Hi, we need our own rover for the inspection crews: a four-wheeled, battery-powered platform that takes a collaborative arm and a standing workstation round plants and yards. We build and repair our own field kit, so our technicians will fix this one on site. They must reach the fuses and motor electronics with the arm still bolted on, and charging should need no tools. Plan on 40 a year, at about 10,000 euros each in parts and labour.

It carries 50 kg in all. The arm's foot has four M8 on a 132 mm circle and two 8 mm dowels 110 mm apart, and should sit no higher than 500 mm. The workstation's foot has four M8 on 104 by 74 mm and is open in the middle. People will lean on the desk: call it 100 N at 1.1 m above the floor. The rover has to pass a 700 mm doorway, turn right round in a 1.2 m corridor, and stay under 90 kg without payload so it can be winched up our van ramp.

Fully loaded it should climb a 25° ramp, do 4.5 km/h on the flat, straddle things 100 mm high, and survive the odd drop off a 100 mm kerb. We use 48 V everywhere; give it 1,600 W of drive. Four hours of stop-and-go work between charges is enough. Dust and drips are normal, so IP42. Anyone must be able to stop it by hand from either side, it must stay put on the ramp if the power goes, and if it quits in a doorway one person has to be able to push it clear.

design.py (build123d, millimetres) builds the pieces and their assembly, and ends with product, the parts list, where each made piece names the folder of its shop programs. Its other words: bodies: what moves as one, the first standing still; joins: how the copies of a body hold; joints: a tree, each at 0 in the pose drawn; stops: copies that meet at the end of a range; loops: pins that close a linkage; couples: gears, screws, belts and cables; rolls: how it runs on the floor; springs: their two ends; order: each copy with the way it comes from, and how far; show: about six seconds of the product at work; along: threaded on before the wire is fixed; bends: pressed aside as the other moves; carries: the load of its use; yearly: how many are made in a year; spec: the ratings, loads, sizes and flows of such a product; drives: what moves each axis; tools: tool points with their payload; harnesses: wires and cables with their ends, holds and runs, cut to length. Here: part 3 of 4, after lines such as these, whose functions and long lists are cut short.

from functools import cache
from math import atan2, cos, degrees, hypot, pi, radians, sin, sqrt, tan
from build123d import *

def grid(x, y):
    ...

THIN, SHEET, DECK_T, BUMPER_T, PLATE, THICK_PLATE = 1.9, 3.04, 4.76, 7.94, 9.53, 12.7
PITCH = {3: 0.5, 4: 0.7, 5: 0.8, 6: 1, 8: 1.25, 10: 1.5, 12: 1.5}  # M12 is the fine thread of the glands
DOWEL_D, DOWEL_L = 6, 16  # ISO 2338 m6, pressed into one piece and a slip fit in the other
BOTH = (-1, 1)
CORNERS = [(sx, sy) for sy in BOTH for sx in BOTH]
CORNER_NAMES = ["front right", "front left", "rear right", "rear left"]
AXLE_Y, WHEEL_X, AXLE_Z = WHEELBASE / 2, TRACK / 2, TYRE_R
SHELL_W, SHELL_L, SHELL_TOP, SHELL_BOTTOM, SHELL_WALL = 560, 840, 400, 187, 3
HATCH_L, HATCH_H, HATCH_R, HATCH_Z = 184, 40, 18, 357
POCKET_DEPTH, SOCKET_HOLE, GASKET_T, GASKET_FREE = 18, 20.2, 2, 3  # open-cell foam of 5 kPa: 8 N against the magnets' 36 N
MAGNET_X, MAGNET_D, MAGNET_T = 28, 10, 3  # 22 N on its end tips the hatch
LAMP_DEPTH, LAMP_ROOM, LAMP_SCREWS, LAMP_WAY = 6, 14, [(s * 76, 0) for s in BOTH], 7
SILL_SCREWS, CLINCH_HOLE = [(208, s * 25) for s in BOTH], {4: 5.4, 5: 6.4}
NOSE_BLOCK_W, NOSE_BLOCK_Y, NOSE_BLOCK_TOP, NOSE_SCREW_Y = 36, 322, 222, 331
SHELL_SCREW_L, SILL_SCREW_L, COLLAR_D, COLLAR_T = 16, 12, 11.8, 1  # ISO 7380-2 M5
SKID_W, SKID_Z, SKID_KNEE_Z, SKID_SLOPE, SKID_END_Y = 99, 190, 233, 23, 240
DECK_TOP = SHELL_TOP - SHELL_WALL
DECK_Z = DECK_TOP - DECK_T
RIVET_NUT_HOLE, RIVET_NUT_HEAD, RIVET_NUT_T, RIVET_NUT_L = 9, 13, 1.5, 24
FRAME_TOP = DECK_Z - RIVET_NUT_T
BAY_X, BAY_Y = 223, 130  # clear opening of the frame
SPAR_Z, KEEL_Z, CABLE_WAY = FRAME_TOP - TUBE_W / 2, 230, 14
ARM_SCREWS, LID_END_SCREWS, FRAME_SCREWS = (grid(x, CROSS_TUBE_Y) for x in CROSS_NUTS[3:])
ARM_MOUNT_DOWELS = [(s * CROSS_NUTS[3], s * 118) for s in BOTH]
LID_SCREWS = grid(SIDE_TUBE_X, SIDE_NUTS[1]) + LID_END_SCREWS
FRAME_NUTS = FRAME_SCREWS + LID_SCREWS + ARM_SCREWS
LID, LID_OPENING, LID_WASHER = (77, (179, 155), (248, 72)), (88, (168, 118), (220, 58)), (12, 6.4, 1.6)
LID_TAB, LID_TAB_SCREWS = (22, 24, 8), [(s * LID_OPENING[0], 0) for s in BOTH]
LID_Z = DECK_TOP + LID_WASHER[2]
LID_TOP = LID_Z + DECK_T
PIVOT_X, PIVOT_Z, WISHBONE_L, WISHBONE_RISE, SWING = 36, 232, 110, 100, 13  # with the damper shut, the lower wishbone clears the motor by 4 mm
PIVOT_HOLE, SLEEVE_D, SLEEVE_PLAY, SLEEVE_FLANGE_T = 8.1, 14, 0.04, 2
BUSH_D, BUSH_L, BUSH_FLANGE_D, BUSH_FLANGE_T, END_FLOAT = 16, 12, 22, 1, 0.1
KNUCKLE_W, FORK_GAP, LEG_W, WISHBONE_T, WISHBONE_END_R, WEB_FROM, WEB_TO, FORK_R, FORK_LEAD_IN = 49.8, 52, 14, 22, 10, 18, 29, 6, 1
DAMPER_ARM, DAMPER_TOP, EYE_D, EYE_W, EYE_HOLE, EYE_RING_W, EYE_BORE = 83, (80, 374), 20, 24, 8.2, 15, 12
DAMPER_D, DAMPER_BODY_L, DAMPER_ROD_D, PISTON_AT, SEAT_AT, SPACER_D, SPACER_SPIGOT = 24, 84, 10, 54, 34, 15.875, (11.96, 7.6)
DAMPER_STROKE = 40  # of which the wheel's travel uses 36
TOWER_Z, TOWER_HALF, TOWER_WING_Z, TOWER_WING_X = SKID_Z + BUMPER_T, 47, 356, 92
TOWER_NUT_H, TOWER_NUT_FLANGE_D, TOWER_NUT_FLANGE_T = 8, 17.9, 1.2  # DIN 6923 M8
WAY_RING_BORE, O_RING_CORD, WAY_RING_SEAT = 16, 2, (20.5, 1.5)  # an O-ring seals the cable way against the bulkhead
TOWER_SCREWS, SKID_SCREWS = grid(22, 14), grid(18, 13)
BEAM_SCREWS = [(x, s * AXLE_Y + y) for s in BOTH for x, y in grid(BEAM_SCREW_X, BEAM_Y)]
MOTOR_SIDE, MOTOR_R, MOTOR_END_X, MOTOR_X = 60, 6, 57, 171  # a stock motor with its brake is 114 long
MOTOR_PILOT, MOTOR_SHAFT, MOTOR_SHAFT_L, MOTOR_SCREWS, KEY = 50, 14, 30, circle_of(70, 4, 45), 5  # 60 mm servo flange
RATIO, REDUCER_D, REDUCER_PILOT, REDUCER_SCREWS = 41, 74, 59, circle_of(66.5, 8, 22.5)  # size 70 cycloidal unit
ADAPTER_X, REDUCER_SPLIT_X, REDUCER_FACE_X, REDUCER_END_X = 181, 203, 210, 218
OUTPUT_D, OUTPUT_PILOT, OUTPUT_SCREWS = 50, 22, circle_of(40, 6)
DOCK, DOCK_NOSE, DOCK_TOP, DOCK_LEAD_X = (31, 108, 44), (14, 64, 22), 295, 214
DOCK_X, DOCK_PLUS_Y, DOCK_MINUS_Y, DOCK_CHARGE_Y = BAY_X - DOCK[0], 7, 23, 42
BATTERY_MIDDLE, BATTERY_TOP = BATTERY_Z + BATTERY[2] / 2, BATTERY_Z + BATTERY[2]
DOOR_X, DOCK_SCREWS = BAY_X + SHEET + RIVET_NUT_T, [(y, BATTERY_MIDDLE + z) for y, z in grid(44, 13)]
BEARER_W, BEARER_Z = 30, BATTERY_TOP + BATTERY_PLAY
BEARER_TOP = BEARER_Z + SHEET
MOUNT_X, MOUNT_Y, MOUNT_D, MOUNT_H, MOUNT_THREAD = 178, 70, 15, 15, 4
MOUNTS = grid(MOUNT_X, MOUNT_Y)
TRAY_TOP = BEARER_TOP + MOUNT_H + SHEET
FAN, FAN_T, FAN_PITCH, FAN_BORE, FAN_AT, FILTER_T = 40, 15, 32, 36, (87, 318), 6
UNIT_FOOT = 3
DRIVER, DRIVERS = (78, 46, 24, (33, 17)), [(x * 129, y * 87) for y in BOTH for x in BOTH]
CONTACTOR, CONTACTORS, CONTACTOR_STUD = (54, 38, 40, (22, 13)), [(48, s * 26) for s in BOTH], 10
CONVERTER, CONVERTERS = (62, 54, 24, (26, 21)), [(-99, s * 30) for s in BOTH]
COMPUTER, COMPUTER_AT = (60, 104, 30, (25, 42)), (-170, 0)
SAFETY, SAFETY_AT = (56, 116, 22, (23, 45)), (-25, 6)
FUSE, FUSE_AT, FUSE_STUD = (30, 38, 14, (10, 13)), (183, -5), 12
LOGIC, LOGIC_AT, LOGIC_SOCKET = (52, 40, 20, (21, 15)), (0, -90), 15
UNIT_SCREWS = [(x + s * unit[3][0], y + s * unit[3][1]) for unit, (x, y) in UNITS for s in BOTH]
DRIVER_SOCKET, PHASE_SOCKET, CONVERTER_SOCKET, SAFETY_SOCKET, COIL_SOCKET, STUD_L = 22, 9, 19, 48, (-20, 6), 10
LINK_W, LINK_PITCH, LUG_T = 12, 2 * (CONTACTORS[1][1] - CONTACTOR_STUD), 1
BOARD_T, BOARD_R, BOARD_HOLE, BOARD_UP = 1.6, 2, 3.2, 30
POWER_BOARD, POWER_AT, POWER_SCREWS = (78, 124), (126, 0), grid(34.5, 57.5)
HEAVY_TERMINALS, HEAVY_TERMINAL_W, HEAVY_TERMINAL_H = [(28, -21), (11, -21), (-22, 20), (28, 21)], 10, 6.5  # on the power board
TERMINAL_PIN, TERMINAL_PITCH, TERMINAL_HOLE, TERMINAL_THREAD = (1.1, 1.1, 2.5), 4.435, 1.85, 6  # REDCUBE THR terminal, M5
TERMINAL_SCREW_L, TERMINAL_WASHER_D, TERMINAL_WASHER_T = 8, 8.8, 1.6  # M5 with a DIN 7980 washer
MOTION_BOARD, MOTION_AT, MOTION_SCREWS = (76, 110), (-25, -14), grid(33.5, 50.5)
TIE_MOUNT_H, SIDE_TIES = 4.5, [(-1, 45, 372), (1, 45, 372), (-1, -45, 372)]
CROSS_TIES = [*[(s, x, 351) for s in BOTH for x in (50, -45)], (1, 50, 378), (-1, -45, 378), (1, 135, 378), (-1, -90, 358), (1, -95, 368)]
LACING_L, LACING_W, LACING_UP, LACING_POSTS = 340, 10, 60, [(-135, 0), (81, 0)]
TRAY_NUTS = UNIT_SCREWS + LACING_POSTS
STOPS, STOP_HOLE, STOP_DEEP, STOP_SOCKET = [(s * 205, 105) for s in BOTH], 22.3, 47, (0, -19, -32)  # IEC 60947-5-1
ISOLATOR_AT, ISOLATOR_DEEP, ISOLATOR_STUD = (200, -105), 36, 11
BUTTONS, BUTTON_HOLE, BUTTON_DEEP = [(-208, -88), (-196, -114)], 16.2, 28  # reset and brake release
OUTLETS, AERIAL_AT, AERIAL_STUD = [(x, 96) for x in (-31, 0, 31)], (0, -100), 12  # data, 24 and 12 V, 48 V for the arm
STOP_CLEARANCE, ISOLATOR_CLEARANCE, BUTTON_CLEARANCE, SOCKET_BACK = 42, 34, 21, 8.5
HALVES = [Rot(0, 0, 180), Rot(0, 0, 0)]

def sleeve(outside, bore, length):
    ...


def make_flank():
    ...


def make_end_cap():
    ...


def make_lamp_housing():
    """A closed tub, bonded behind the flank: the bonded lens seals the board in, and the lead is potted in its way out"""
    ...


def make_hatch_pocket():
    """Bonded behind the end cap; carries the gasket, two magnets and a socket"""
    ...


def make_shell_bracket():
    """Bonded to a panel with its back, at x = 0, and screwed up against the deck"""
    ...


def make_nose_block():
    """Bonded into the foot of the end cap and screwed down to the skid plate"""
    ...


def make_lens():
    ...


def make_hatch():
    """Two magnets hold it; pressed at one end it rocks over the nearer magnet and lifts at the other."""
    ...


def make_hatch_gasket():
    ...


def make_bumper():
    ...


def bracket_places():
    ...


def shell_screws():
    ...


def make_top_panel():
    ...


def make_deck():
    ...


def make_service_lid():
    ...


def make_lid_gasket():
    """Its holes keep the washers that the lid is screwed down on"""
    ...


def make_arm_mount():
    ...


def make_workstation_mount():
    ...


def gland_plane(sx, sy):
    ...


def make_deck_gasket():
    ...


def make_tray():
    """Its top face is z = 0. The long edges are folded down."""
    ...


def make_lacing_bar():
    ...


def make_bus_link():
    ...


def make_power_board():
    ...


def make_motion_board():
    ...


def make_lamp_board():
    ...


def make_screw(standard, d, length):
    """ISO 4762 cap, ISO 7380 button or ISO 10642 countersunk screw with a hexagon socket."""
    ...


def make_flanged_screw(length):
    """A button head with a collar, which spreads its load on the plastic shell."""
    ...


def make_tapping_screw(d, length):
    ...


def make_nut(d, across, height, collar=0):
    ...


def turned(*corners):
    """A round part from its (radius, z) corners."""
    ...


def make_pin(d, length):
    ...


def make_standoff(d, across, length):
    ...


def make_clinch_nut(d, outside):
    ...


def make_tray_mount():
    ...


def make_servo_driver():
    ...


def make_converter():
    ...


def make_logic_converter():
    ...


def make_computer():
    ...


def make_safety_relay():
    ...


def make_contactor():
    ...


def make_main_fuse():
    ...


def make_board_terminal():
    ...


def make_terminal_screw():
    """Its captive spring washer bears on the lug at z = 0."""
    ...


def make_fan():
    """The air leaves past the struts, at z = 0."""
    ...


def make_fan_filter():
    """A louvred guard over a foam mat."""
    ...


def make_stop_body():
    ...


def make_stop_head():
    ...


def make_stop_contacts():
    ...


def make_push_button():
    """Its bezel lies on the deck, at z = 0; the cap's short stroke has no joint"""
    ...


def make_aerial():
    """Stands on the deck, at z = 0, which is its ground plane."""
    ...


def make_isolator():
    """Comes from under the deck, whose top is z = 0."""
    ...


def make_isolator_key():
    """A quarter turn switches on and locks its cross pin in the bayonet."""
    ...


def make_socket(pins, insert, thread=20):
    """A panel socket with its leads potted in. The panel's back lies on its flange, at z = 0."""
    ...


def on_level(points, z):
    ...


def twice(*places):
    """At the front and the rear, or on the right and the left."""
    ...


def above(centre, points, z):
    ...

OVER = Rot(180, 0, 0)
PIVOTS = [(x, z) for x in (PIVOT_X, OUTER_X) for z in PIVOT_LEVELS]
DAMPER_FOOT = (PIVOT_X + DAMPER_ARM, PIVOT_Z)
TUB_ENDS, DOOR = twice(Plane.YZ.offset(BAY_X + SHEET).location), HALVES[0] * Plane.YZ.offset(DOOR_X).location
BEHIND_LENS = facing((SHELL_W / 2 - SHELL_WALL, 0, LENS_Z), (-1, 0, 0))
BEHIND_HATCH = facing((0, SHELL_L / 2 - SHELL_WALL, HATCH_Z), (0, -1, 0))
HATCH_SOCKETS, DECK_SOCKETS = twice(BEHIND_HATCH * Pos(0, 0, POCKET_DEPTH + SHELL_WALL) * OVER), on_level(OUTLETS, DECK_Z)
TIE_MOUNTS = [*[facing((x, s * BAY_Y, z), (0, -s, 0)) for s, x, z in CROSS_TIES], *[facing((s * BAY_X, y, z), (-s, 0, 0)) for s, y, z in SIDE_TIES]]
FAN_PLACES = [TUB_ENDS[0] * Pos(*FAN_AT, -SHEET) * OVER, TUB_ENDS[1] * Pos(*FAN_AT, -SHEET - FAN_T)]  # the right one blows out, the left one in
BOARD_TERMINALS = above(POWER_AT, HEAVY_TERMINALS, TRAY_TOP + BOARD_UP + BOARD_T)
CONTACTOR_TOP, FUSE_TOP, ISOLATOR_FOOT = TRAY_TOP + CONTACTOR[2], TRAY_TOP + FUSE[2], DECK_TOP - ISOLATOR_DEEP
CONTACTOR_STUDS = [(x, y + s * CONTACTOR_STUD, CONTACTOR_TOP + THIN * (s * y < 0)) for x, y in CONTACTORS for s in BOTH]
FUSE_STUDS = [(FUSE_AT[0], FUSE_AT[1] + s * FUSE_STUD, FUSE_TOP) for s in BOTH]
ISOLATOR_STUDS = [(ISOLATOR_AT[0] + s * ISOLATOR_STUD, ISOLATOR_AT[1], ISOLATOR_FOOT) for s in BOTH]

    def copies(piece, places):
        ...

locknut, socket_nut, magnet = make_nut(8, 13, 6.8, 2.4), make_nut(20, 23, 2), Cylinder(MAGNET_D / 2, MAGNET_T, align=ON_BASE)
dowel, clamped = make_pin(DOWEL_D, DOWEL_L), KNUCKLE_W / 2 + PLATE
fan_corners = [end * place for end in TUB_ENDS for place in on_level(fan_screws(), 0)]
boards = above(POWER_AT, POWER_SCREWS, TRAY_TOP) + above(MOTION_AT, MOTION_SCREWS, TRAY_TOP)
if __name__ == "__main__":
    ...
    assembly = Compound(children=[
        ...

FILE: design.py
        *copies(make_pin(4, 6), on_level(MOUNTS, BEARER_Z)),  # Mount stud
        *copies(make_tray_mount(), on_level(MOUNTS, BEARER_TOP)),  # Tray mount
        Pos(0, 0, TRAY_TOP) * make_tray(),  # Tray-1
        *copies(make_clinch_nut(4, 7.9), [place * OVER for place in on_level(TRAY_NUTS, TRAY_TOP - SHEET)]),  # Tray nut
        *copies(make_screw("ISO4762", 4, 6), on_level(MOUNTS, TRAY_TOP)),  # Tray screw
        *copies(make_servo_driver(), [Pos(x, y, TRAY_TOP) * HALVES[x > 0] for x, y in DRIVERS]),  # Servo driver
        *copies(make_contactor(), on_level(CONTACTORS, TRAY_TOP)),  # Contactor
        Pos(*CONVERTERS[0], TRAY_TOP) * make_converter(),  # Converter 24 V-1
        Pos(*CONVERTERS[1], TRAY_TOP) * make_converter(),  # Converter 12 V-1
        Pos(*LOGIC_AT, TRAY_TOP) * make_logic_converter(),  # Logic converter-1
        Pos(*COMPUTER_AT, TRAY_TOP) * make_computer(),  # Computer-1
        Pos(*SAFETY_AT, TRAY_TOP) * make_safety_relay(),  # Safety relay-1
        Pos(*FUSE_AT, TRAY_TOP) * make_main_fuse(),  # Main fuse-1
        *copies(make_screw("ISO4762", 4, 10), on_level(UNIT_SCREWS, TRAY_TOP + UNIT_FOOT)),  # Unit screw
        Pos(CONTACTORS[0][0], 0, CONTACTOR_TOP) * make_bus_link(),  # Bus link-1
        *copies(make_nut(5, 8, 4.1, 1), [Pos(x, y, z + LUG_T * (n != 1)) for n, (x, y, z) in enumerate(CONTACTOR_STUDS + FUSE_STUDS)] + [Pos(x, y, z - LUG_T) * OVER for x, y, z in ISOLATOR_STUDS]),  # Terminal nut
        *copies(make_fan(), FAN_PLACES),  # Fan
        *copies(make_fan_filter(), [end * Pos(*FAN_AT) for end in TUB_ENDS]),  # Fan filter
        *copies(make_screw("ISO4762", 3, 30), [place * Pos(0, 0, -SHEET - FAN_T) * OVER for place in fan_corners]),  # Fan screw
        *copies(make_nut(3, 5.5, 2.4, 1.6), [place * Pos(0, 0, FILTER_T) for place in fan_corners]),  # Fan nut
        *copies(make_standoff(3, 5.5, BOARD_UP), boards),  # Long standoff
        Pos(*POWER_AT, TRAY_TOP + BOARD_UP) * make_power_board(),  # Power board-1
        Pos(*MOTION_AT, TRAY_TOP + BOARD_UP) * make_motion_board(),  # Motion board-1
        *copies(make_board_terminal(), BOARD_TERMINALS),  # Board terminal
        *copies(make_terminal_screw(), [place * Pos(0, 0, HEAVY_TERMINAL_H + LUG_T) for place in BOARD_TERMINALS]),  # Terminal screw
        *copies(make_screw("ISO4762", 3, 6), [place * Pos(0, 0, BOARD_UP + BOARD_T) for place in boards]),  # Board screw
        *copies(make_standoff(4, 7, LACING_UP), on_level(LACING_POSTS, TRAY_TOP)),  # Lacing post
        Pos(0, 0, TRAY_TOP + LACING_UP) * make_lacing_bar(),  # Lacing bar-1
        *copies(make_screw("ISO7380", 4, 8), on_level(LACING_POSTS, TRAY_TOP + LACING_UP + SHEET)),  # Lacing screw

        Pos(0, 0, FRAME_TOP) * make_deck_gasket(),  # Deck gasket-1
        Pos(0, 0, DECK_Z) * make_deck(),  # Deck-1
        *copies(make_screw("ISO10642", 6, 25), on_level(FRAME_SCREWS, DECK_TOP)),  # Deck screw
        *copies(make_screw("ISO10642", 6, 16), above((0, -AXLE_Y), TOWER_SCREWS, DECK_TOP)),  # Tower screw
        *copies(make_screw("ISO10642", 5, 20), on_level(BEAM_SCREWS, DECK_TOP)),  # Beam screw
        *copies(make_clinch_nut(5, 8.7), [place * OVER for place in on_level(LID_TAB_SCREWS, DECK_Z)]),  # Deck nut
        *copies(make_lid_gasket(), twice(Pos(0, 0, DECK_TOP))),  # Lid gasket
        *copies(sleeve(*LID_WASHER), on_level(LID_SCREWS + LID_TAB_SCREWS, DECK_TOP)),  # Lid washer
        *copies(make_service_lid(), twice(Pos(0, 0, LID_Z))),  # Service lid
        *copies(make_screw("ISO7380", 6, 30), on_level(LID_SCREWS, LID_TOP)),  # Lid screw
        *copies(make_screw("ISO7380", 5, 16), on_level(LID_TAB_SCREWS, LID_TOP)),  # Lid tab screw
        Pos(0, 0, DECK_TOP) * make_arm_mount(),  # Arm mount-1
        *copies(dowel, [place * OVER for place in on_level(ARM_MOUNT_DOWELS, DECK_Z + DOWEL_L)]),  # Arm mount dowel
        Pos(0, AXLE_Y, DECK_TOP) * make_workstation_mount(),  # Workstation mount-1
        *copies(make_screw("ISO4762", 6, 40), on_level(ARM_SCREWS, DECK_TOP + THICK_PLATE)),  # Arm mount screw
        *copies(make_screw("ISO4762", 6, 30), above((0, AXLE_Y), TOWER_SCREWS, DECK_TOP + THICK_PLATE)),  # Workstation screw
        *copies(make_stop_body(), on_level(STOPS, DECK_TOP)),  # Stop button
        *copies(make_stop_head(), on_level(STOPS, DECK_TOP)),  # Stop head
        *copies(sleeve(29, 22, 6), on_level(STOPS, DECK_Z - 6)),  # Stop ring
        *copies(make_stop_contacts(), on_level(STOPS, DECK_TOP)),  # Stop contacts
        Pos(*ISOLATOR_AT, DECK_TOP) * make_isolator(),  # Isolator-1
        Pos(*ISOLATOR_AT, DECK_TOP) * make_nut(22, 27, 4),  # Isolator nut-1
        Pos(*ISOLATOR_AT, DECK_TOP) * make_isolator_key(),  # Isolator key-1
        Pos(*BUTTONS[0], DECK_TOP) * make_push_button(),  # Reset button-1
        Pos(*BUTTONS[1], DECK_TOP) * make_push_button(),  # Release button-1
        *copies(make_nut(16, 19, 3), on_level(BUTTONS, DECK_Z - 3)),  # Button nut
        Pos(*AERIAL_AT, DECK_TOP) * make_aerial(),  # Aerial-1
        *copies(make_socket(4, 8), [HATCH_SOCKETS[0], DECK_SOCKETS[0]]),  # Service socket
        DECK_SOCKETS[1] * make_socket(4, 9),  # Payload socket-1
        DECK_SOCKETS[2] * make_socket(2, 14),  # Power socket-1
        HATCH_SOCKETS[1] * make_socket(3, 14),  # Charge socket-1
        *copies(socket_nut, twice(BEHIND_HATCH * Pos(0, 0, POCKET_DEPTH) * OVER) + on_level(OUTLETS, DECK_TOP) + [Pos(*AERIAL_AT, DECK_Z) * OVER]),  # Socket nut

        *copies(make_flank(), HALVES),  # Flank
        *copies(make_end_cap(), HALVES),  # End cap
        Pos(0, 0, DECK_TOP) * make_top_panel(),  # Top panel-1
        *copies(make_shell_bracket(), bracket_places()),  # Shell bracket
        *copies(turned((2.5, 0), (2.5, -8), (3, -8), (3, 0)), on_level(shell_screws(), DECK_Z) + twice(Pos(0, NOSE_SCREW_Y, TOWER_Z) * OVER)),  # Bracket insert
        *copies(make_nose_block(), HALVES),  # Nose block
        *copies(make_screw("ISO10642", 5, 16), twice(Pos(0, NOSE_SCREW_Y, SKID_Z) * OVER)),  # Nose screw
        *copies(make_flanged_screw(SHELL_SCREW_L), on_level(shell_screws(), SHELL_TOP)),  # Shell screw
        *copies(make_flanged_screw(SILL_SCREW_L), [place * OVER for place in on_level(grid(*SILL_SCREWS[1]), SHELL_BOTTOM)]),  # Sill screw
        *copies(make_lamp_housing(), twice(BEHIND_LENS)),  # Lamp housing
        *copies(make_lens(), twice(BEHIND_LENS * OVER)),  # Lens
        *copies(make_lamp_board(), twice(BEHIND_LENS * Pos(0, 0, LAMP_DEPTH) * OVER)),  # Lamp board
        *copies(make_tapping_screw(2.9, 9.5), twice(*[BEHIND_LENS * place * OVER for place in on_level(LAMP_SCREWS, LAMP_DEPTH - BOARD_T)])),  # Lamp screw
        *copies(make_hatch_pocket(), twice(BEHIND_HATCH)),  # Hatch pocket
        *copies(make_hatch_gasket(), twice(BEHIND_HATCH * Pos(0, 0, GASKET_T) * OVER)),  # Hatch gasket
        *copies(magnet, twice(*[BEHIND_HATCH * Pos(s * MAGNET_X, 0, MAGNET_T) for s in BOTH])),  # Pocket magnet
        *copies(make_hatch(), twice(BEHIND_HATCH * OVER)),  # Hatch
        *copies(magnet, twice(*[BEHIND_HATCH * Pos(s * MAGNET_X, 0) for s in BOTH])),  # Hatch magnet
        *copies(make_bumper(), HALVES),  # Bumper
        *copies(make_screw("ISO10642", 8, 20), twice(*[place * OVER for place in above((0, AXLE_Y), SKID_SCREWS, SKID_Z)])),  # Skid screw
    ])


# The product


def made(name, material, finish, **more):
    return {name: {"folder": name.lower().replace(" ", "_"), "material": material, "finish": finish, **more}}


def bought(name, material, finish, grams, *threads, **more):
    return {"bought": name, "material": material, "finish": finish, "grams": grams, "threads": list(threads), **more}


def thread(male, d, start, end, at=(0, 0), pitch=None):
    return {"male": male, "d": d, "pitch": pitch or PITCH[d], "from": [*at, start], "to": [*at, end]}


def named(piece, *numbers):
    return [f"{piece}-{n}" for n in numbers]


def all_of(piece, count):
    return named(piece, *range(1, count + 1))


def share(piece, n, each):
    """The copies that belong to the n-th corner, end or side."""
    return named(piece, *range(each * (n - 1) + 1, each * n + 1))


def put(names, way=None, travel=40):
    return {"put": [names] if isinstance(names, str) else names, **({"from": list(way), "travel": travel} if way else {})}


def group(name, *steps):
    return {"group": name, "steps": list(steps)}


UP, DOWN, LEFTWARD, RIGHTWARD, FORWARD, BACKWARD = (0, 0, 1), (0, 0, -1), (1, 0, 0), (-1, 0, 0), (0, -1, 0), (0, 1, 0)
SHEET_ALLOY, BAR_ALLOY, STRONG_ALLOY, SLEEVE_STEEL = "aluminium 5052-H32", "aluminium 6061-T6", "aluminium 7075-T6", "stainless steel 420"
BLACK, SILVER, DARK, ANODISED = "black paint", "#d4d5d7 paint", "#303134 paint", "black anodised"
MOTOR = "servo motor 60 mm, 48 V 400 W 9 A, 1.27 N m at 3000 rpm, 4000 rpm at most, IP65, with 24 V holding brake of 1.5 N m and serial 2500-line encoder"
# A laden skid turn tilts the output bearing with 45 N m, or 90 on two wheels. Discs and rollers are left undrawn
REDUCER = f"sealed cycloidal reducer size 70, {RATIO} to 1, 50 N m, 100 N m peak, output flange in a preloaded roller bearing for 140 N m of tilt, with adapter for a 60 mm motor"
DAMPER_UNIT = f"hydraulic coil-over damper 165 x {DAMPER_STROKE}, eyes 8 x {EYE_W} and {EYE_BORE} x {EYE_RING_W}, without spring"
BUFFER_UNIT = "polyurethane stop buffer 20 x 20, 80 Shore A, stud M6"
STOP_UNIT = "mushroom emergency stop for a 22.3 mm hole, IP65, 2 NC contacts 24 V 3 A, with socket"
DOCK_UNIT = "blind-mate dock for the slide-in pack, 60 V 100 A, with leads"
ISOLATOR_UNIT = "battery isolator switch 60 V 100 A with removable key"
GLAND_UNIT, SMALL_GLAND_UNIT = (f"cable gland M{d} x 1.5, long thread, IP68" for d in (16, 12))
LAMP_SOCKET_UNIT = "M8 panel socket with potted leads, 3 contacts, 30 V 3 A, IP67"
# No plug of one kind fits a socket of another.
SOCKET_KINDS = {"Service socket": "M12 D-coded Ethernet", "Payload socket": "M12 T-coded 63 V 12 A", "Power socket": "2-contact 60 V 20 A", "Charge socket": "3-contact 60 V 20 A"}

pieces = {
    **made("Tub", SHEET_ALLOY, BLACK), **made("Tub end", SHEET_ALLOY, BLACK), **made("Dock end", SHEET_ALLOY, BLACK), **made("Deck", SHEET_ALLOY, BLACK),
    **made("Cross tube", BAR_ALLOY, BLACK), **made("Side tube", BAR_ALLOY, BLACK), **made("Spar", BAR_ALLOY, BLACK),
    **made("Keel", BAR_ALLOY, BLACK), **made("Bulkhead", BAR_ALLOY, BLACK), **made("Deck gasket", "foam", "black rubber"),
    **made("Arm mount", BAR_ALLOY, "aluminium"), **made("Workstation mount", BAR_ALLOY, "aluminium"),
    **made("Axle tower", BAR_ALLOY, ANODISED), **made("Bump beam", BAR_ALLOY, ANODISED), **made("Wishbone", STRONG_ALLOY, ANODISED),
    **made("Pivot sleeve", SLEEVE_STEEL, "stainless steel"), **made("Damper spacer", SLEEVE_STEEL, "stainless steel"),
    **made("Coil spring", "spring steel", BLACK), **made("Upright", STRONG_ALLOY, ANODISED),
    **made("Buffer arm", BAR_ALLOY, "dark grey anodised"), **made("Buffer cup", BAR_ALLOY, "grey anodised"),
    **made("Drive housing", BAR_ALLOY, ANODISED), **made("Hub flange", "alloy steel 42CrMo4", "zinc steel"),
    **made("Rim", "aluminium A356", "#b4b5b8 paint"), **made("Tyre", "rubber", "black rubber"),  # a castable polyurethane
    **made("Tyre core", "foam", "dark grey plastic"),
    **made("Keel pad", SHEET_ALLOY, BLACK), **made("Tray bearer", SHEET_ALLOY, BLACK), **made("Battery guide", "ABS", "black plastic"),
    **made("Service lid", SHEET_ALLOY, SILVER), **made("Lid gasket", "foam", "black rubber"), **made("Nose block", "ABS", "black plastic"),
    **made("Battery door", SHEET_ALLOY, BLACK), **made("Door gasket", "foam", "black rubber"), **made("Battery pad", "foam", "black rubber"), **made("Tray", SHEET_ALLOY, "aluminium"),
    **made("Lacing bar", SHEET_ALLOY, BLACK), **made("Bus link", "copper", "tin"),
    **made("Power board", "FR4", "green"), **made("Motion board", "FR4", "green"), **made("Lamp board", "FR4", "green"),
    **made("Flank", "ABS", SILVER, inside=BLACK), **made("End cap", "ABS", SILVER, inside=BLACK), **made("Top panel", "ABS", SILVER),
    **made("Shell bracket", "ABS", "black plastic"), **made("Lamp housing", "ABS", "black plastic"), **made("Hatch pocket", "ABS", "black plastic"),
    **made("Lens", "acrylic", "#d8484a plastic"), **made("Hatch", SHEET_ALLOY, SILVER), **made("Hatch gasket", "foam", "black rubber"),
    **made("Bumper", SHEET_ALLOY, "#dc2626 paint"),
    "Motor stator": bought(MOTOR, "aluminium", DARK, 800),
    "Motor brake": bought(MOTOR, "steel", DARK, 260),
    "Motor encoder": bought(MOTOR, "aluminium", DARK, 110),
    "Motor rotor": bought(MOTOR, "steel", "steel", 330),
    "Reducer case": bought(REDUCER, "steel", "steel", 800, *[thread(False, 5, 0, ADAPTER_X - MOTOR_X, at) for at in MOTOR_SCREWS],
                           *[thread(False, 4, REDUCER_FACE_X - MOTOR_X, REDUCER_FACE_X - MOTOR_X - 10, at) for at in REDUCER_SCREWS]),
    "Reducer input": bought(REDUCER, "steel", "steel", 60),
    "Reducer output": bought(REDUCER, "steel", "steel", 190, *[thread(False, 5, 0, -10, at) for at in OUTPUT_SCREWS]),
    "Damper body": bought(DAMPER_UNIT, "aluminium", ANODISED, 130),
    "Damper rod": bought(DAMPER_UNIT, "steel", "chrome", 95),
    "Spring seat": bought(DAMPER_UNIT, "aluminium", ANODISED, 15),
    "Buffer stud": bought(BUFFER_UNIT, "zinc steel", "zinc steel", 8, thread(True, 6, 0, -12)),
    "Buffer rubber": bought(BUFFER_UNIT, "rubber", "black rubber", 6),
    "Tower O-ring": {"bought": f"ORING {WAY_RING_BORE}x{O_RING_CORD}"},
    "Pivot bush": bought(f"flanged plain bush {SLEEVE_D} x {BUSH_D} x {BUSH_L}, flange {BUSH_FLANGE_D}, plastic", "filled pa6 with solid lubricant", "dark grey plastic", 1),
    "Battery": bought("slide-in lithium-ion battery 48 V 20 Ah 60 A, 120 A for 10 s, with protection board, thermistor and a fused one-way charge port", "ABS", "blue plastic", 9000),
    "Battery dock": bought(DOCK_UNIT, "pa6", "black plastic", 160,
                           *[{"male": False, "d": 5, "pitch": PITCH[5], "from": [DOCK[0], y, z - BATTERY_MIDDLE], "to": [DOCK[0] - 12, y, z - BATTERY_MIDDLE]} for y, z in DOCK_SCREWS]),
    "Dock contact": bought(DOCK_UNIT, "copper, silver plated", "silver", 6),
    "Servo driver": bought("servo driver 48 V, 10 A, 20 A peak, CANopen, with brake output and two-channel safe torque off", "aluminium", ANODISED, 140),
    "Contactor": bought("DC contactor 60 V 100 A with mirror contact, coil 24 V 3 W", "pa6", "grey plastic", 160,
                        *[thread(True, 5, CONTACTOR[2], CONTACTOR[2] + STUD_L, (0, s * CONTACTOR_STUD)) for s in BOTH]),
    **{f"Converter {volts} V": bought(f"DC-DC converter 48 V to {volts} V 10 A, with electronic output fuse", "aluminium", "aluminium", 170) for volts in (24, 12)},
    "Logic converter": bought("DC-DC converter 48 V to 24 V 5 A", "aluminium", "aluminium", 80),
    "Computer": bought("fanless computer 24 V 15 W with CAN, two Ethernet ports, gyroscope, and radio on an SMA socket", "aluminium", "dark grey paint", 280),
    "Aerial": bought("screw-mount vehicle aerial 2.4 and 5 GHz, IP67, with coax lead", "ASA", "black plastic", 55, thread(True, 20, 0, -AERIAL_STUD, pitch=1)),
    "Safety relay": bought("two-channel safety relay 24 V with monitored manual reset, four contacts 6 A, panel mount", "pa6", "yellow plastic", 160),
    "Main fuse": bought("bolt-down fuse 58 V 70 A in its holder", "pa6", "black plastic", 40, *[thread(True, 5, FUSE[2], FUSE[2] + STUD_L, (0, s * FUSE_STUD)) for s in BOTH]),
    "Fan": bought("ball-bearing fan 40 mm, 24 V 1.9 W", "pbt, glass-filled", "black plastic", 24),
    "Fan filter": bought("louvred guard with filter mat for a 40 mm fan", "pa6", "black plastic", 5),
    **{name: bought("push button for a 16 mm hole, IP65, 1 NO contact 24 V 1 A, with socket", "stainless steel", "stainless steel", 18, thread(True, 16, 0, -14, pitch=1))
       for name in ("Reset button", "Release button")},
    "Button nut": bought("panel nut M16 x 1", "brass, nickel plated", "nickel", 3, thread(False, 16, 0, 3, pitch=1)),
    "Stop button": bought(STOP_UNIT, "pa6", "yellow plastic", 14, thread(True, 22, -13, -0.5, pitch=1.5)),
    "Stop head": bought(STOP_UNIT, "pa6", "red plastic", 14),
    "Stop ring": bought(STOP_UNIT, "pa6", "grey plastic", 4, thread(False, 22, 0, 6, pitch=1.5)),
    "Stop contacts": bought(STOP_UNIT, "pa6", "grey plastic", 28),
    "Isolator": bought(ISOLATOR_UNIT, "pa6", "black plastic", 95, thread(True, 22, -DECK_T, 10, pitch=1.5),
                       *[thread(True, 5, -ISOLATOR_DEEP, -ISOLATOR_DEEP - STUD_L, (s * ISOLATOR_STUD, 0)) for s in BOTH]),
    "Isolator nut": bought(ISOLATOR_UNIT, "pa6", "black plastic", 3, thread(False, 22, 0, 4, pitch=1.5)),
    "Isolator key": bought(ISOLATOR_UNIT, "pa6", "red plastic", 6),
    **{name: bought(f"{kind} panel socket with potted leads, thread M20, IP67", "brass, nickel plated", "nickel", 30, thread(True, 20, 0, 13, pitch=1)) for name, kind in SOCKET_KINDS.items()},
    "Socket nut": bought("panel nut M20 x 1", "brass, nickel plated", "nickel", 3, thread(False, 20, 0, 2, pitch=1)),
    "Gland": bought(GLAND_UNIT, "pa6", "black plastic", 7, thread(True, 16, 0, -10, pitch=1.5)),
    "Gland nut": bought(GLAND_UNIT, "pa6", "black plastic", 1.5, thread(False, 16, 0, 5, pitch=1.5)),
    **{name: bought(SMALL_GLAND_UNIT, "pa6", "black plastic", 4, thread(True, 12, 0, -10)) for name in ("Service gland", "Charge gland")},
    "Lamp socket": bought(LAMP_SOCKET_UNIT, "brass, nickel plated", "nickel", 12, thread(True, 12, 0, 13, pitch=1)),
    "Lamp socket nut": bought("panel nut M12 x 1", "brass, nickel plated", "nickel", 2, thread(False, 12, 0, 3, pitch=1)),
    "Cable bush": bought("flanged nylon bush 12 x 14 x 25, flange 20", "pa6", "white plastic", 1.3),
    "Tower nut": bought("flange nut M8, smooth, class 8, zinc plated, DIN 6923", "steel, class 8", "zinc steel", 7.9, thread(False, 8, 0, TOWER_NUT_H)),
    **{name: bought(f"flanged button head screw ISO 7380-2 M5 x {length}, self-locking, with nylon patch", "zinc steel", "zinc steel", grams, thread(True, 5, 0, -length))
       for name, length, grams in (("Shell screw", SHELL_SCREW_L, 3.6), ("Sill screw", SILL_SCREW_L, 3.1))},
    "Wheel washer": bought("ribbed lock washer 10.5 x 20 x 2", "spring steel", "blackened steel", 3.6),
    "Terminal nut": bought("all-metal lock nut ISO 7042 M5", "zinc steel", "zinc steel", 1.3, thread(False, 5, 0, 5.1)),
    "Board terminal": bought("solder-in power terminal, female M5, 85 A", "brass, tin plated", "tin", 4.5, thread(False, 5, HEAVY_TERMINAL_H, HEAVY_TERMINAL_H - TERMINAL_THREAD)),
    "Terminal screw": bought("socket cap screw M5 x 8 with captive spring lock washer", "zinc steel", "zinc steel", 3.5, thread(True, 5, 0, TERMINAL_WASHER_T - TERMINAL_SCREW_L)),
    "Tie mount": bought("self-adhesive cable tie mount 19 x 19", "pa6", "white plastic", 0.7),
    "Tray mount": bought("rubber buffer mount 15 x 15 M4, two tapped holes", "zinc steel", "black rubber", 7,
                         thread(False, 4, 0, MOUNT_THREAD), thread(False, 4, MOUNT_H, MOUNT_H - MOUNT_THREAD)),  # rubber between two steel inserts
    "Sill nut": bought("sealed blind self-clinching nut M5, closed end, hole 6.4", "stainless steel", "stainless steel", 3.3, thread(False, 5, -0.9, 7.1)),
    "Rivet nut": bought("sealed blind rivet nut M6, closed end, flat head, sheet 3-5.5, steel", "zinc steel", "zinc steel", 6.8, thread(False, 6, -10, 2 - RIVET_NUT_L)),
    **{name: bought(f"hexagon standoff M{d} x {length}, male-female, brass", "brass", "brass", grams, thread(True, d, 0, -6), thread(False, d, length, length - 2 * d))
       for name, d, length, grams in (("Long standoff", 3, BOARD_UP, 7), ("Lacing post", 4, LACING_UP, 21))},
    **{name: {"bought": standard} for name, standard in {
        "Tray nut": "CLINCH M4", "Deck nut": "CLINCH M5", "Mount stud": "STUD M4x6", "Bracket insert": "INSERT M5x8", "Drive pin": "ISO2338 8x18",
        "Tower dowel": "ISO2338 6x16", "Housing dowel": "ISO2338 6x16", "Arm mount dowel": "ISO2338 6x16",
        "Tower bolt": "ISO4762 M8x70", "Beam bolt": "ISO4762 M8x80", "Pivot bolt": "ISO4762 M8x100", "Damper top bolt": "ISO4762 M8x80", "Damper foot bolt": "ISO4762 M8x100",
        "Housing bolt": "ISO4762 M6x30", "Reducer screw": "ISO4762 M4x16", "Hub screw": "ISO4762 M5x12",
        "Buffer arm screw": "ISO4762 M6x35", "Cup clamp screw": "ISO4762 M4x16", "Motor screw": "ISO4762 M5x16", "Wheel screw": "ISO4762 M10x20",
        "Tray screw": "ISO4762 M4x6", "Unit screw": "ISO4762 M4x10", "Fan screw": "ISO4762 M3x30", "Board screw": "ISO4762 M3x6",
        "Dock screw": "ISO7380 M5x12", "Lid tab screw": "ISO7380 M5x16", "Beam screw": "ISO10642 M5x20",
        "Arm mount screw": "ISO4762 M6x40", "Workstation screw": "ISO4762 M6x30", "Lacing screw": "ISO7380 M4x8",
        "Deck screw": "ISO10642 M6x25", "Tower screw": "ISO10642 M6x16", "Skid screw": "ISO10642 M8x20",
        "Lamp screw": "TAPPING 2.9x9.5", "Pivot nut": "ISO7040 M8", "Damper top nut": "ISO7040 M8",
        "Damper foot nut": "ISO7040 M8", "Fan nut": "ISO10511 M3", "Door screw": "ISO7380 M6x25", "Lid screw": "ISO7380 M6x30", "Lid washer": "ISO7089 M6", "Nose screw": "ISO10642 M5x16",
        "Pocket magnet": "MAGNET 10x3", "Hatch magnet": "MAGNET 10x3"}.items()},
}

bodies, joins, joints, loops, stops, couples, springs, drives = {"chassis": ["Tub-1"]}, [], [], [], [], [], [], []

# Screws in tapped metal go in with medium thread locker. The wheel screw takes 40 N m: 90 MPa under its washer, against 165 in the rim at T6.
# The tower nuts take thread locker and 20 N m; the shell and sill screws go in dry, at 1 N m.
# Frame: continuous TIG fillet welds; the rivet nuts are set after coating
order = [put("Tub-1"), put(all_of("Sill nut", 4), UP)]
for n, (s, end) in enumerate(zip(BOTH, ("Tub end-1", "Dock end-1")), 1):
    order += [group(f"bearer {n}", put(f"Tray bearer-{n}"), put(share("Mount stud", n, 2), DOWN)), put(f"@bearer {n}", UP, 70), put(f"Keel pad-{n}", (0, s, 0))]
    order += [put(end, (s, 0, 0)), put(f"Side tube-{n}", UP, 60), put(f"Cross tube-{n}", UP, 60), put([f"Keel-{n}", f"Spar-{n}"], (0, s, 0)), put(f"Bulkhead-{n}", (0, s, 0))]
    seams = [("Tub-1", "Cross tube"), ("Tub-1", "Tray bearer"), ("Tub-1", "Keel pad"), (f"Keel pad-{n}", "Keel"), (end, "Side tube"),
             ("Cross tube-1", "Side tube"), ("Cross tube-2", "Side tube"), (f"Cross tube-{n}", "Spar"), (f"Spar-{n}", "Bulkhead"), (f"Keel-{n}", "Bulkhead")]
    joins += [["Tub-1", end, "weld"], *[[first, f"{second}-{n}", "weld"] for first, second in seams]]
    joins += [[stud, f"Tray bearer-{n}", "press"] for stud in share("Mount stud", n, 2)]  # clinched
joins += [[nut, "Tub-1", "press"] for nut in all_of("Sill nut", 4)] + [[nut, "Tray-1", "press"] for nut in all_of("Tray nut", len(TRAY_NUTS))]  # clinched
joins += [[f"Rivet nut-{n}", f"Cross tube-{1 + (y > 0)}" if abs(y) > BAY_Y else f"Side tube-{1 + (x > 0)}", "crimp"] for n, (x, y) in enumerate(FRAME_NUTS, 1)]
door_nuts = share("Rivet nut", len(FRAME_NUTS) // 4 + 1, 4)
joins += [[nut, "Tub end-1", "crimp"] for nut in door_nuts]
order += [put(all_of("Rivet nut", len(FRAME_NUTS)), UP), put(door_nuts, RIGHTWARD)]
for n, corner in enumerate(CORNERS, 1):
    way = gland_plane(*corner).z_dir
    order += [put(f"Gland-{n}", tuple(way), 20), put(f"Gland nut-{n}", tuple(-way), 20)]
for n, s in enumerate(BOTH, 1):
    joins += [[f"Cable bush-{n}", f"Cross tube-{n}", "glue"], *[[pin, f"Axle tower-{n}", "press"] for pin in share("Tower dowel", n, 2)]]
    order += [put(f"Lamp socket-{n}", (-s, 0, 0), 20), put(f"Lamp socket nut-{n}", (s, 0, 0), 20),
              group(f"tower {n}", put(f"Axle tower-{n}"), put([f"Tower O-ring-{n}", *share("Tower dowel", n, 2)], (0, -s, 0))),
              put(f"@tower {n}", (0, s, 0)), put(share("Tower bolt", n, 2), (0, s, 0), 70), put(f"Bump beam-{n}", (0, s, 0)), put(share("Beam bolt", n, 2), (0, s, 0), 80),
              put(share("Tower nut", n, 4), (0, -s, 0), 20), put(f"Cable bush-{n}", (0, -s, 0)), put(("Service gland-1", "Charge gland-1")[n - 1], (0, s, 0), 20)]

# The four corners
for n, (name, (sx, sy)) in enumerate(zip(CORNER_NAMES, CORNERS), 1):
    def here(*kinds):
        return [f"{kind}-{n}" for kind in kinds]

    def point(x, z):
        return [sx * x, sy * AXLE_Y, z]

    out, inward, endward, bayward, lift = (sx, 0, 0), (-sx, 0, 0), (0, sy, 0), (0, -sy, 0), [0, -sx, 0]
    lower, upper, carrier, wheel, rotor, damper, rod = (f"{name} {part}" for part in ("lower wishbone", "upper wishbone", "upright", "wheel", "rotor", "damper", "damper rod"))
    wishbones, bushes, spacers = share("Wishbone", n, 2), share("Pivot bush", n, 8), share("Damper spacer", n, 2)
    sleeves, bolts, nuts = share("Pivot sleeve", n, 8), share("Pivot bolt", n, 4), share("Pivot nut", n, 4)
    motor_screws, dowels, drive_pins = share("Motor screw", n, 4), share("Housing dowel", n, 2), share("Drive pin", n, 3)
    bushes_of = [bushes[0:2] + bushes[4:6], bushes[2:4] + bushes[6:8]]
    down_damper = (Vector(point(*DAMPER_FOOT)) - Vector(point(*DAMPER_TOP))).normalized()

    bodies["chassis"] += sleeves[:4] + bolts[:2] + nuts[:2]
    bodies[lower] = [wishbones[0], *bushes_of[0], *spacers, *here("Damper foot bolt", "Damper foot nut")]
    bodies[upper] = [wishbones[1], *bushes_of[1]]
    bodies[carrier] = [*here("Upright", "Drive housing", "Motor stator", "Motor brake", "Motor encoder", "Reducer case"),
                       *here("Buffer arm", "Buffer cup", "Cup clamp screw", "Buffer stud", "Buffer rubber"), *sleeves[4:], *bolts[2:], *nuts[2:],
                       *motor_screws, *dowels, *share("Reducer screw", n, 8), *share("Housing bolt", n, 4), *share("Buffer arm screw", n, 2)]
    bodies[wheel] = [*here("Hub flange", "Reducer output", "Rim", "Tyre", "Tyre core", "Wheel washer", "Wheel screw"), *share("Hub screw", n, 6), *drive_pins]
    bodies[rotor] = here("Motor rotor", "Reducer input")
    bodies[damper] = here("Damper body", "Coil spring")
    bodies[rod] = here("Damper rod", "Spring seat")

    joints += [
        {"name": f"{name} suspension", "type": "hinge", "on": "chassis", "moves": lower, "at": point(*PIVOTS[0]), "axis": lift, "range": [-SWING, SWING]},
        {"name": upper, "type": "hinge", "on": "chassis", "moves": upper, "at": point(*PIVOTS[1]), "axis": lift, "range": [-SWING, SWING]},
        {"name": carrier, "type": "hinge", "on": lower, "moves": carrier, "at": point(*PIVOTS[2]), "axis": lift, "range": [-SWING, SWING]},
        {"name": damper, "type": "hinge", "on": "chassis", "moves": damper, "at": point(*DAMPER_TOP), "axis": lift},
        {"name": rod, "type": "slide", "on": damper, "moves": rod, "at": point(*DAMPER_FOOT), "axis": list(down_damper)},
        {"name": wheel, "type": "hinge", "on": carrier, "moves": wheel, "at": point(REDUCER_FACE_X, AXLE_Z), "axis": [1, 0, 0]},
        {"name": rotor, "type": "hinge", "on": carrier, "moves": rotor, "at": point(MOTOR_X, AXLE_Z), "axis": [1, 0, 0]},
    ]
    loops += [{"between": [upper, carrier], "at": point(*PIVOTS[3]), "axis": lift}, {"between": [rod, lower], "at": point(*DAMPER_FOOT), "axis": lift}]
    stops += [{"joint": f"{name} suspension", "at": SWING, "between": [f"Buffer rubber-{n}", "Deck-1"]},
              {"joint": f"{name} suspension", "at": -SWING, "between": here("Damper rod", "Damper body")}]
    springs.append({"copy": f"Coil spring-{n}", "from": [damper, list(Vector(point(*DAMPER_TOP)) + down_damper * SEAT_AT)], "to": [rod, list(Vector(point(*DAMPER_FOOT)) - down_damper * SEAT_AT)]})
    couples.append({"follows": rotor, "drive": wheel, "ratio": RATIO, "between": here("Reducer input", "Reducer output"), "unit": True})
    drives.append({"joint": wheel, "by": here("Motor stator", "Motor rotor"), "rated": 41, "peak": 82, "speed": 530, "brake": True})  # the driver's current limit sets the peak; the brake holds 61 N m

    joins += [[bush, wishbone, "press"] for wishbone, fitted in zip(wishbones, bushes_of) for bush in fitted]
    joins += [[pin, f"Drive housing-{n}", "press"] for pin in dowels] + [[pin, f"Hub flange-{n}", "press"] for pin in drive_pins]
    joins += [[*here("Buffer arm", "Buffer cup"), "clamp"], [*here("Tyre", "Tyre core"), "overmould"], [*here("Tyre", "Rim"), "overmould"]]

    order += [
        group(f"{name} drive", put(here("Motor stator", "Motor brake", "Motor encoder", "Motor rotor")), put(here("Reducer case", "Reducer input", "Reducer output"), out),
              *[{"put": [screw], "path": [[-sx * 20, 0, 0], [0, sx * x, y]]} for screw, (x, y) in zip(motor_screws, MOTOR_SCREWS)],
              group(f"{name} housing", put(here("Drive housing")), put(dowels, inward)), put(f"@{name} housing", out, 80), put(share("Reducer screw", n, 8), out),
              group(f"{name} hub", put(here("Hub flange")), put(drive_pins, inward)), put(f"@{name} hub", out), put(share("Hub screw", n, 6), out),
              {"put": here("Upright"), "path": [[-sx * (DOWEL_L / 2 + 1), 0, 0], [0, 0, 80]]}, put(share("Housing bolt", n, 4), inward),
              put(here("Buffer arm"), out), put(share("Buffer arm screw", n, 2), inward), put(here("Buffer cup"), UP), put(here("Cup clamp screw"), lift),
              put(here("Buffer stud", "Buffer rubber"), UP)),
    ]
    for body, wishbone, fitted in zip((lower, upper), wishbones, bushes_of):
        order += [group(body, put(wishbone), put(fitted[0::2], bayward, 18), put(fitted[1::2], endward, 18)), put(f"@{body}", out, 80)]
    order += [
        put(sleeves[0:4:2], bayward, 22), put(sleeves[1:4:2], endward, 22), put(bolts[:2], endward, 110), put(nuts[:2], bayward, 20),
        group(damper, put(here("Damper body", "Damper rod")), put(here("Coil spring"), tuple(down_damper), 150), put(here("Spring seat"), tuple(down_damper.cross(Vector(lift)))),
              put(spacers[0], bayward), put(spacers[1], endward)),
        put(f"@{damper}", out, 80), put(here("Damper top bolt"), endward, 90), put(here("Damper top nut"), bayward, 20),
        put(here("Damper foot bolt"), endward, 110), put(here("Damper foot nut"), bayward, 25),
        put(f"@{name} drive", out, 140), put(sleeves[4::2], bayward, 22), put(sleeves[5::2], endward, 22), put(bolts[2:], endward, 110), put(nuts[2:], bayward, 20),
    ]

# Battery and electronics
joins += [[guide, "Tub-1", "glue"] for guide in all_of("Battery guide", 4)]  # elastic polyurethane
joins += [[block, "Power board-1", "solder"] for block in all_of("Board terminal", 4)]  # their screws take 2.2 N m
order += [{"put": [guide], "path": [[0, 0, 20], [0, -end * 40, 0], [-2 * DOOR_X, 0, 0]]} for n, end in enumerate(BOTH, 1) for guide in share("Battery guide", n, 2)]
order += [{"put": ["Battery dock-1", *all_of("Dock contact", 3)], "path": [[0, 0, BEARER_Z - DOCK_TOP - 2], [-DOCK_X, 0, 0], [0, 0, 200]]}, put(all_of("Dock screw", 4), LEFTWARD)]
for n, place in enumerate(TIE_MOUNTS, 1):
    x, y, _ = place.position
    joins.append([f"Tie mount-{n}", f"Cross tube-{1 + (y > 0)}" if n <= len(CROSS_TIES) else f"Side tube-{1 + (x > 0)}", "glue"])
    order.append(put(f"Tie mount-{n}", tuple(Plane(place).z_dir)))
for n, s in enumerate(BOTH, 1):
    order += [put(f"Fan-{n}", (-s, 0, 0)), put(share("Fan screw", n, 4), (-s, 0, 0)), put(f"Fan filter-{n}", (s, 0, 0)), put(share("Fan nut", n, 4), (s, 0, 0))]
order += [
    put(all_of("Tray mount", 4), UP),
    group("electronics", put("Tray-1"), put(all_of("Tray nut", len(TRAY_NUTS)), DOWN), put(all_of("Long standoff", 8) + all_of("Lacing post", 2), UP),
          put([*all_of("Servo driver", 4), *all_of("Contactor", 2), "Converter 24 V-1", "Converter 12 V-1", "Logic converter-1", "Computer-1", "Safety relay-1", "Main fuse-1"], UP, 70),
          put(all_of("Unit screw", len(UNIT_SCREWS)), UP, 60), put("Bus link-1", UP),
          group("power board", put("Power board-1"), put(all_of("Board terminal", 4), UP)), put("@power board", UP), put("Motion board-1", UP),
          put(all_of("Board screw", 8), UP), put("Lacing bar-1", UP), put(all_of("Lacing screw", 2), UP), put(all_of("Terminal nut", 4) + named("Terminal screw", 2, 3), UP)),
    put("@electronics", UP, 120), put(all_of("Tray screw", 4), UP, 100), put(["Terminal nut-6", "Terminal screw-4"], UP), put("Deck gasket-1", UP),
    group("deck", put("Deck-1"), put(all_of("Deck nut", 2), DOWN),
          put(["Stop button-1", "Stop head-1"], UP), put(["Stop button-2", "Stop head-2"], UP), put(all_of("Stop ring", 2), DOWN), put(all_of("Stop contacts", 2), DOWN),
          put(["Reset button-1", "Release button-1", "Aerial-1"], UP), put([*all_of("Button nut", 2), "Socket nut-6"], DOWN),
          put(["Isolator-1", "Service socket-2", "Payload socket-1", "Power socket-1"], DOWN), put(["Isolator nut-1", *named("Socket nut", 3, 4, 5)], UP),
          put(named("Terminal nut", 7, 8), DOWN)),
    put("@deck", UP, 70), put(all_of("Deck screw", 4) + all_of("Tower screw", 4) + all_of("Beam screw", len(BEAM_SCREWS)), UP), put(["Terminal nut-5", "Terminal screw-1"], UP, 100),
    group("arm mount", put("Arm mount-1"), put(all_of("Arm mount dowel", 2), DOWN)), put("@arm mount", UP, 70), put("Workstation mount-1", UP),
    put(all_of("Arm mount screw", 4) + all_of("Workstation screw", 4), UP, 50),
    put(all_of("Lid gasket", 2), UP), put(all_of("Lid washer", 10), UP), put(all_of("Service lid", 2), UP, 50), put(all_of("Lid screw", 8) + all_of("Lid tab screw", 2), UP),
    put("Battery-1", RIGHTWARD, 2 * DOOR_X), put("Door gasket-1", RIGHTWARD), group("door", put("Battery door-1"), put("Battery pad-1", LEFTWARD)),
    put("@door", RIGHTWARD), put(all_of("Door screw", 4), RIGHTWARD),
]
joins += [["Deck gasket-1", "Cross tube-1", "glue"], ["Battery pad-1", "Battery door-1", "glue"], ["Door gasket-1", "Tub end-1", "glue"]]
for n in (1, 2):
    joins += [[f"Lid gasket-{n}", "Deck-1", "glue"], [f"Arm mount dowel-{n}", "Arm mount-1", "press"], [f"Deck nut-{n}", "Deck-1", "press"]]  # the nut is clinched

# Shell, bumpers and wheels; the plastics are bonded with acrylic adhesive
joins += [[f"Bracket insert-{n}", f"Shell bracket-{n}", "press"] for n in range(1, 13)] + [[f"Bracket insert-{12 + n}", f"Nose block-{n}", "press"] for n in (1, 2)]  # knurled and melted in
for n, (s, end, side) in enumerate(zip(BOTH, ("front", "rear"), ("right", "left")), 1):
    side_brackets, end_brackets = range(4 * n - 3, 4 * n + 1), (7 + 2 * n, 8 + 2 * n)
    pocket_magnets, hatch_magnets = share("Pocket magnet", n, 2), share("Hatch magnet", n, 2)
    bodies[f"{end} hatch"] = [f"Hatch-{n}", *hatch_magnets]
    bodies[f"{side} stop"] = [f"Stop head-{n}"]
    joints += [{"name": f"{end} hatch", "type": "slide", "on": "chassis", "moves": f"{end} hatch", "at": [0, s * SHELL_L / 2, HATCH_Z], "axis": [0, s, 0], "range": [0, 30],
                "comes_out": True, "holds_by": [hatch_magnets[0], pocket_magnets[0]]},  # it is tipped before it is drawn off
               {"name": f"{side} stop", "type": "slide", "on": "chassis", "moves": f"{side} stop", "at": [*STOPS[n - 1], DECK_TOP + 39], "axis": DOWN, "range": [0, 5],
                "holds_by": [f"Stop head-{n}", f"Stop button-{n}"]}]
    joins += [[part, f"Flank-{n}", "glue"] for part in [f"Lamp housing-{n}", *named("Shell bracket", *side_brackets)]]
    joins += [[part, f"End cap-{n}", "glue"] for part in [f"Hatch pocket-{n}", f"Nose block-{n}", *named("Shell bracket", *end_brackets)]]
    joins += [[part, f"Hatch pocket-{n}", "glue"] for part in [f"Hatch gasket-{n}", *pocket_magnets]]
    joins += [[f"Lens-{n}", f"Lamp housing-{n}", "glue"], *[[part, f"Hatch-{n}", "glue"] for part in hatch_magnets]]
    order += [
        group(f"{side} flank", put(f"Flank-{n}"), put([f"Lamp housing-{n}", *named("Shell bracket", *side_brackets)], (-s, 0, 0)), put(named("Bracket insert", *side_brackets), UP),
              put(f"Lamp board-{n}", (s, 0, 0)), put(share("Lamp screw", n, 2), (s, 0, 0)), put(f"Lens-{n}", (s, 0, 0))),
        put(f"@{side} flank", (s, 0, 0), 100),
        group(f"{end} cap", put(f"End cap-{n}"), put([f"Hatch pocket-{n}", f"Nose block-{n}", *named("Shell bracket", *end_brackets)], (0, -s, 0)),
              put(named("Bracket insert", *end_brackets), UP), put(f"Bracket insert-{12 + n}", DOWN),
              put(("Service socket-1", "Charge socket-1")[n - 1], (0, -s, 0)), put([f"Socket nut-{n}", f"Hatch gasket-{n}", *pocket_magnets], (0, s, 0))),
        put(f"@{end} cap", (0, s, 0), 100),
        group(f"{end} hatch", put(f"Hatch-{n}"), put(hatch_magnets, (0, -s, 0))), put(f"@{end} hatch", (0, s, 0)),
        put(f"Bumper-{n}", (0, s, 0), 200), put([*share("Skid screw", n, 4), f"Nose screw-{n}"], DOWN),
    ]
order += [put("Top panel-1", UP, 50), put(all_of("Shell screw", 12), UP), put(all_of("Sill screw", 4), DOWN)]
order.append(put("Isolator key-1", UP) | {"turn": {"at": [*ISOLATOR_AT, DECK_TOP], "axis": UP, "angle": 90}})
# The soft core is drawn over the lip on a cone, and the tyre is moulded on to it and the primed rim; a worn tread is turned off and poured anew.
for n, (name, (sx, _)) in enumerate(zip(CORNER_NAMES, CORNERS), 1):
    order += [group(f"{name} wheel", put(f"Rim-{n}"), put(f"Tyre core-{n}", (sx, 0, 0), 150), put(f"Tyre-{n}") | {"in_place": "poured"}),
              put(f"@{name} wheel", (sx, 0, 0), 150), put(f"Wheel washer-{n}", (sx, 0, 0)), put(f"Wheel screw-{n}", (sx, 0, 0))]


# Wiring
# 48 V    battery (60 A, 120 A for 10 s) > main fuse 70 A > isolator > power board: three converters. Full load is 56 A, and 100 A for seconds.
# DRIVE   48 V through both contactors > servo drivers (fused 15 A; they draw 9 A, and 20 A for seconds), and a relay > arm outlet (10 A, fused 15 A)
# 24 V    logic converter, 5 A > motion board (fused 4 A): driver logic and brakes 1.7 A, computer, safety relay, coils, fans, lamps (fused 0.2 A)
# 3.3 V   switcher on the motion board, 1 A: controller, CAN transceiver, thermistor
# The 24 V and 12 V converters, 10 A each, feed the payload outlet and nothing else.
# The charge socket goes straight to the battery's one-way port: it works with the isolator off, is dead without a charger, and its pilot contact
# bars driving. Charging ends at 95 %, which leaves 48 Wh for braking, or 140 m of descent; driving ends at 5 %, which is kept for the logic.
# Each motor, its brake and its encoder hang on the servo driver of that corner, by the motor lead. The drivers take CAN, 24 V and two
# safe-torque-off lines from the side looms. Both stop buttons lie in series in both channels of the safety relay, which drops both contactors,
# the arm's relay and both safe-torque-off lines; the brakes then close. Only the reset button arms it again, through both mirror contacts.
# The second contactor closes once the rail is precharged to 90 %, and the arm's relay after it.
# While the release button is held, the drivers open the brakes without torque, and the rover can be pushed.

# Nets on the plugs of the motion board, from pin 1
PINS = {
    "driver": ["+24V", "GND", "STO1", "CANH", "CANL", "STO2"], "computer": ["+24V", "GND", "CANH", "CANL"],
    "relay": ["+24V", "GND", "S11", "S12", "S21", "S22", "S33", "S34", "STO1", "COIL1", "COIL2", "STO2"],
    "stop 1": ["S11", "LOOP1", "S21", "LOOP2"], "stop 2": ["LOOP1", "S12", "LOOP2", "S22"],
    "contactor 1": ["COIL1", "GND", "S33", "OPEN1"], "contactor 2": ["COIL2", "K2", "OPEN1", "OPEN2"], "buttons": ["OPEN2", "S34", "GND", "RELEASE"],
    "link": ["COIL2", "ARM", "RAIL"], "pilot": ["PILOT"], "lamp": ["LAMP_24V", "LAMP"], "fan": ["+24V", "FAN"],
}
# JST series and size: each use has a plug of its own. Computer and contactors share one, but their leads are too short to change places.
PLUGS = {
    "fan": ("XH", 2), "link": ("XH", 3), "computer": ("XH", 4), "contactor 1": ("XH", 4), "contactor 2": ("XH", 4), "stop 1": ("XH", 5), "stop 2": ("XH", 5),
    "driver": ("XH", 6), "relay": ("XH", 12), "lamp": ("PH", 2), "pilot": ("PH", 3), "buttons": ("PH", 4),
}
COLOURS = {"CANH": "yellow", "CANL": "green", "GND": "black", "+24V": "red", "LAMP_24V": "red", "STO1": "orange", "STO2": "violet", "LAMP": "blue", "FAN": "black"}
FAR_PINS = {"LAMP": 3}  # a 3-pole M8 socket has the contacts 1, 3 and 4, IEC 61076-2-104
LACING_Z = TRAY_TOP + LACING_UP
LOOM_Z = LACING_Z + SHEET + 4.5
# Leads are laid on the tray at the bench, in the bay, or on the loose deck; what joins deck and bay is plugged through the lids' openings.
ON_BENCH, IN_BAY, ON_DECK, THROUGH_LID = "Lacing screw-1", "Tray screw-1", "Isolator nut-1", {"after": "@deck"}
POWER, MOTION, THREADED_FIRST = "Power board-1", "Motion board-1", {"fitted_in_place": True}


def terminal(copy, by, at, out, **more):
    return {"on": copy, "by": by, "at": list(at), "out": list(out), **more}


def lug(copy, at, out, stud=UP):
    return terminal(copy, "ring M5", at, out, row=stud)


def board_lug(n, out):
    return lug(f"Board terminal-{n}", (BOARD_TERMINALS[n - 1] * Pos(0, 0, HEAVY_TERMINAL_H)).position, out)


def on_top(copy, by, unit, centre, x, y, row=BACKWARD):
    return terminal(copy, by, (centre[0] + x, centre[1] + y, TRAY_TOP + unit[2]), UP, row=row, keyed="label and length")


def on_board(board, reference):
    return {"board": board, "ref": reference, "keyed": "label and length"}


def on_dock(by, y):
    return terminal("Battery dock-1", by, (DOCK_LEAD_X, y, DOCK_TOP), UP, row=BACKWARD)


def potted(copy, place, pitch):
    """The leads that come out of the back of a panel socket."""
    back = Plane(place).offset(-SOCKET_BACK)
    return terminal(copy, "lead", back.origin, -back.z_dir, row=list(back.x_dir), pitch=pitch)


def tie(n):
    """A cable tie on the n-th tie mount."""
    mount = Plane(TIE_MOUNTS[n - 1]).offset(TIE_MOUNT_H + 4)
    return {"tie": f"Tie mount-{n}", "at": list(mount.origin), "along": list(mount.x_dir)}


def under_bar(x):
    return {"tie": "Lacing bar-1", "at": [x, 0, LACING_Z - 3], "along": LEFTWARD}

def seal(gland, end):
    """The gland where a lead leaves an axle tower."""
    return {"by": gland, "at": [0, end * (AXLE_Y + KNUCKLE_W / 2 + PLATE + 15), SPAR_Z], "along": [0, end, 0]}


def lead(name, after, start, end, via, wires=(), cover=None, cable=None, **holds):
    """A harness with two ends; a wire is (net, pin at the start, pin at the end, size and colour, amps)."""
    run = ["a", *via, "b"]
    return {"name": name, "after": after, "ends": {"a": start, "b": end}, "holds": holds, "runs": [{"via": run, "cover": cover} if cover else run],
            "wires": [[net, f"a.{first}", f"b.{second}", *rest] for net, first, second, *rest in wires], "cables": [cable | {"from": "a", "to": "b"}] if cable else []}


def feed(net, start, end, size, amps):
    return [["GND", f"{start}.1", f"{end}.1", f"{size} black silicone", amps], [net, f"{start}.2", f"{end}.2", f"{size} red silicone", amps]]


def heavy(net, colour="red"):
    return [(net, 1, 1, f"AWG8 {colour} silicone", 56)]


def signals(kind):
    size = "AWG24" if PLUGS[kind][0] == "PH" else "AWG22"
    return [(net, k, FAR_PINS.get(net, k), f"{size} {COLOURS.get(net, 'white')}", 0.7 if net in ("+24V", "GND") else 0.15) for k, net in enumerate(PINS[kind], 1)]


def paired(*via):
    return {"via": list(via), "cover": "bonded"}


ETHERNET = {"kind": "4x0.14 twisted-pair cable", "d": 3.8,
            "cores": [[net, str(k), str(k), colour, 0.1] for k, (net, colour) in enumerate([("TX+", "yellow"), ("RX+", "white"), ("TX-", "orange"), ("RX-", "blue")], 1)]}
harnesses = [
    lead("Battery plus lead", IN_BAY, on_dock("lead", DOCK_PLUS_Y), lug("Main fuse-1", FUSE_STUDS[1], LEFTWARD), [39], heavy("PACK")),
    lead("Battery minus lead", IN_BAY, on_dock("lead", DOCK_MINUS_Y), board_lug(4, LEFTWARD), [80], heavy("GND", "black")),
    lead("Fuse lead", ON_DECK, lug("Main fuse-1", FUSE_STUDS[0], FORWARD) | THROUGH_LID, lug("Isolator-1", ISOLATOR_STUDS[1], BACKWARD, DOWN), [90], heavy("FUSED")),
    lead("Isolator lead", ON_DECK, board_lug(1, LEFTWARD) | THROUGH_LID, lug("Isolator-1", ISOLATOR_STUDS[0], BACKWARD, DOWN), [100], heavy("+48V")),
    lead("Contactor feed", ON_BENCH, board_lug(2, RIGHTWARD), lug("Contactor-1", CONTACTOR_STUDS[0], LEFTWARD), [70, [98, -22, 347]], heavy("+48V")),
    lead("Drive feed", ON_BENCH, board_lug(3, (-0.9, 0.4, 0)), lug("Contactor-2", CONTACTOR_STUDS[3], LEFTWARD), [38], heavy("DRIVE")),
    lead("Precharge lead", ON_BENCH, on_board(POWER, "J9"), lug("Bus link-1", CONTACTOR_STUDS[2], LEFTWARD), [50, [84, 13, 360]], [("MID", 1, 1, "AWG18 orange silicone", 1)]),
    lead("Link lead", ON_BENCH, on_board(MOTION, "J17"), on_board(POWER, "J10"), [85, [20, 8, 358], "tie", 85, [105, -12, 362]], signals("link"), tie=under_bar(60)),
    *[lead(f"Contactor lead {n}", ON_BENCH, on_board(MOTION, plug), on_top(f"Contactor-{n}", "JST XH 4", CONTACTOR, at, *COIL_SOCKET), [45], signals(f"contactor {n}"))
      for n, (plug, at) in enumerate(zip(("J14", "J16"), CONTACTORS), 1)],
    lead("Relay lead", ON_BENCH, on_board(MOTION, "J2"), on_top("Safety relay-1", "Micro-Fit 2x6", SAFETY, SAFETY_AT, 0, SAFETY_SOCKET, LEFTWARD), [52, [-25, 44, 358]], signals("relay")),
    lead("Logic lead", ON_BENCH, on_top("Logic converter-1", "JST VH 2", LOGIC, LOGIC_AT, -LOGIC_SOCKET, 0), on_board(MOTION, "J1"), [68],
         [("+24V_IN", 1, 1, "AWG18 red silicone", 3.2), ("GND", 2, 2, "AWG18 black silicone", 3.2)], "bonded"),
    lead("Arm outlet lead", ON_DECK, on_board(POWER, "J7") | THROUGH_LID, potted("Power socket-1", DECK_SOCKETS[2], 3.2), [148, [112, 66, 380], [48, 90, 360]], cover="bonded")
    | {"wires": feed("PAYLOAD", "a", "b", "AWG16", 10)},
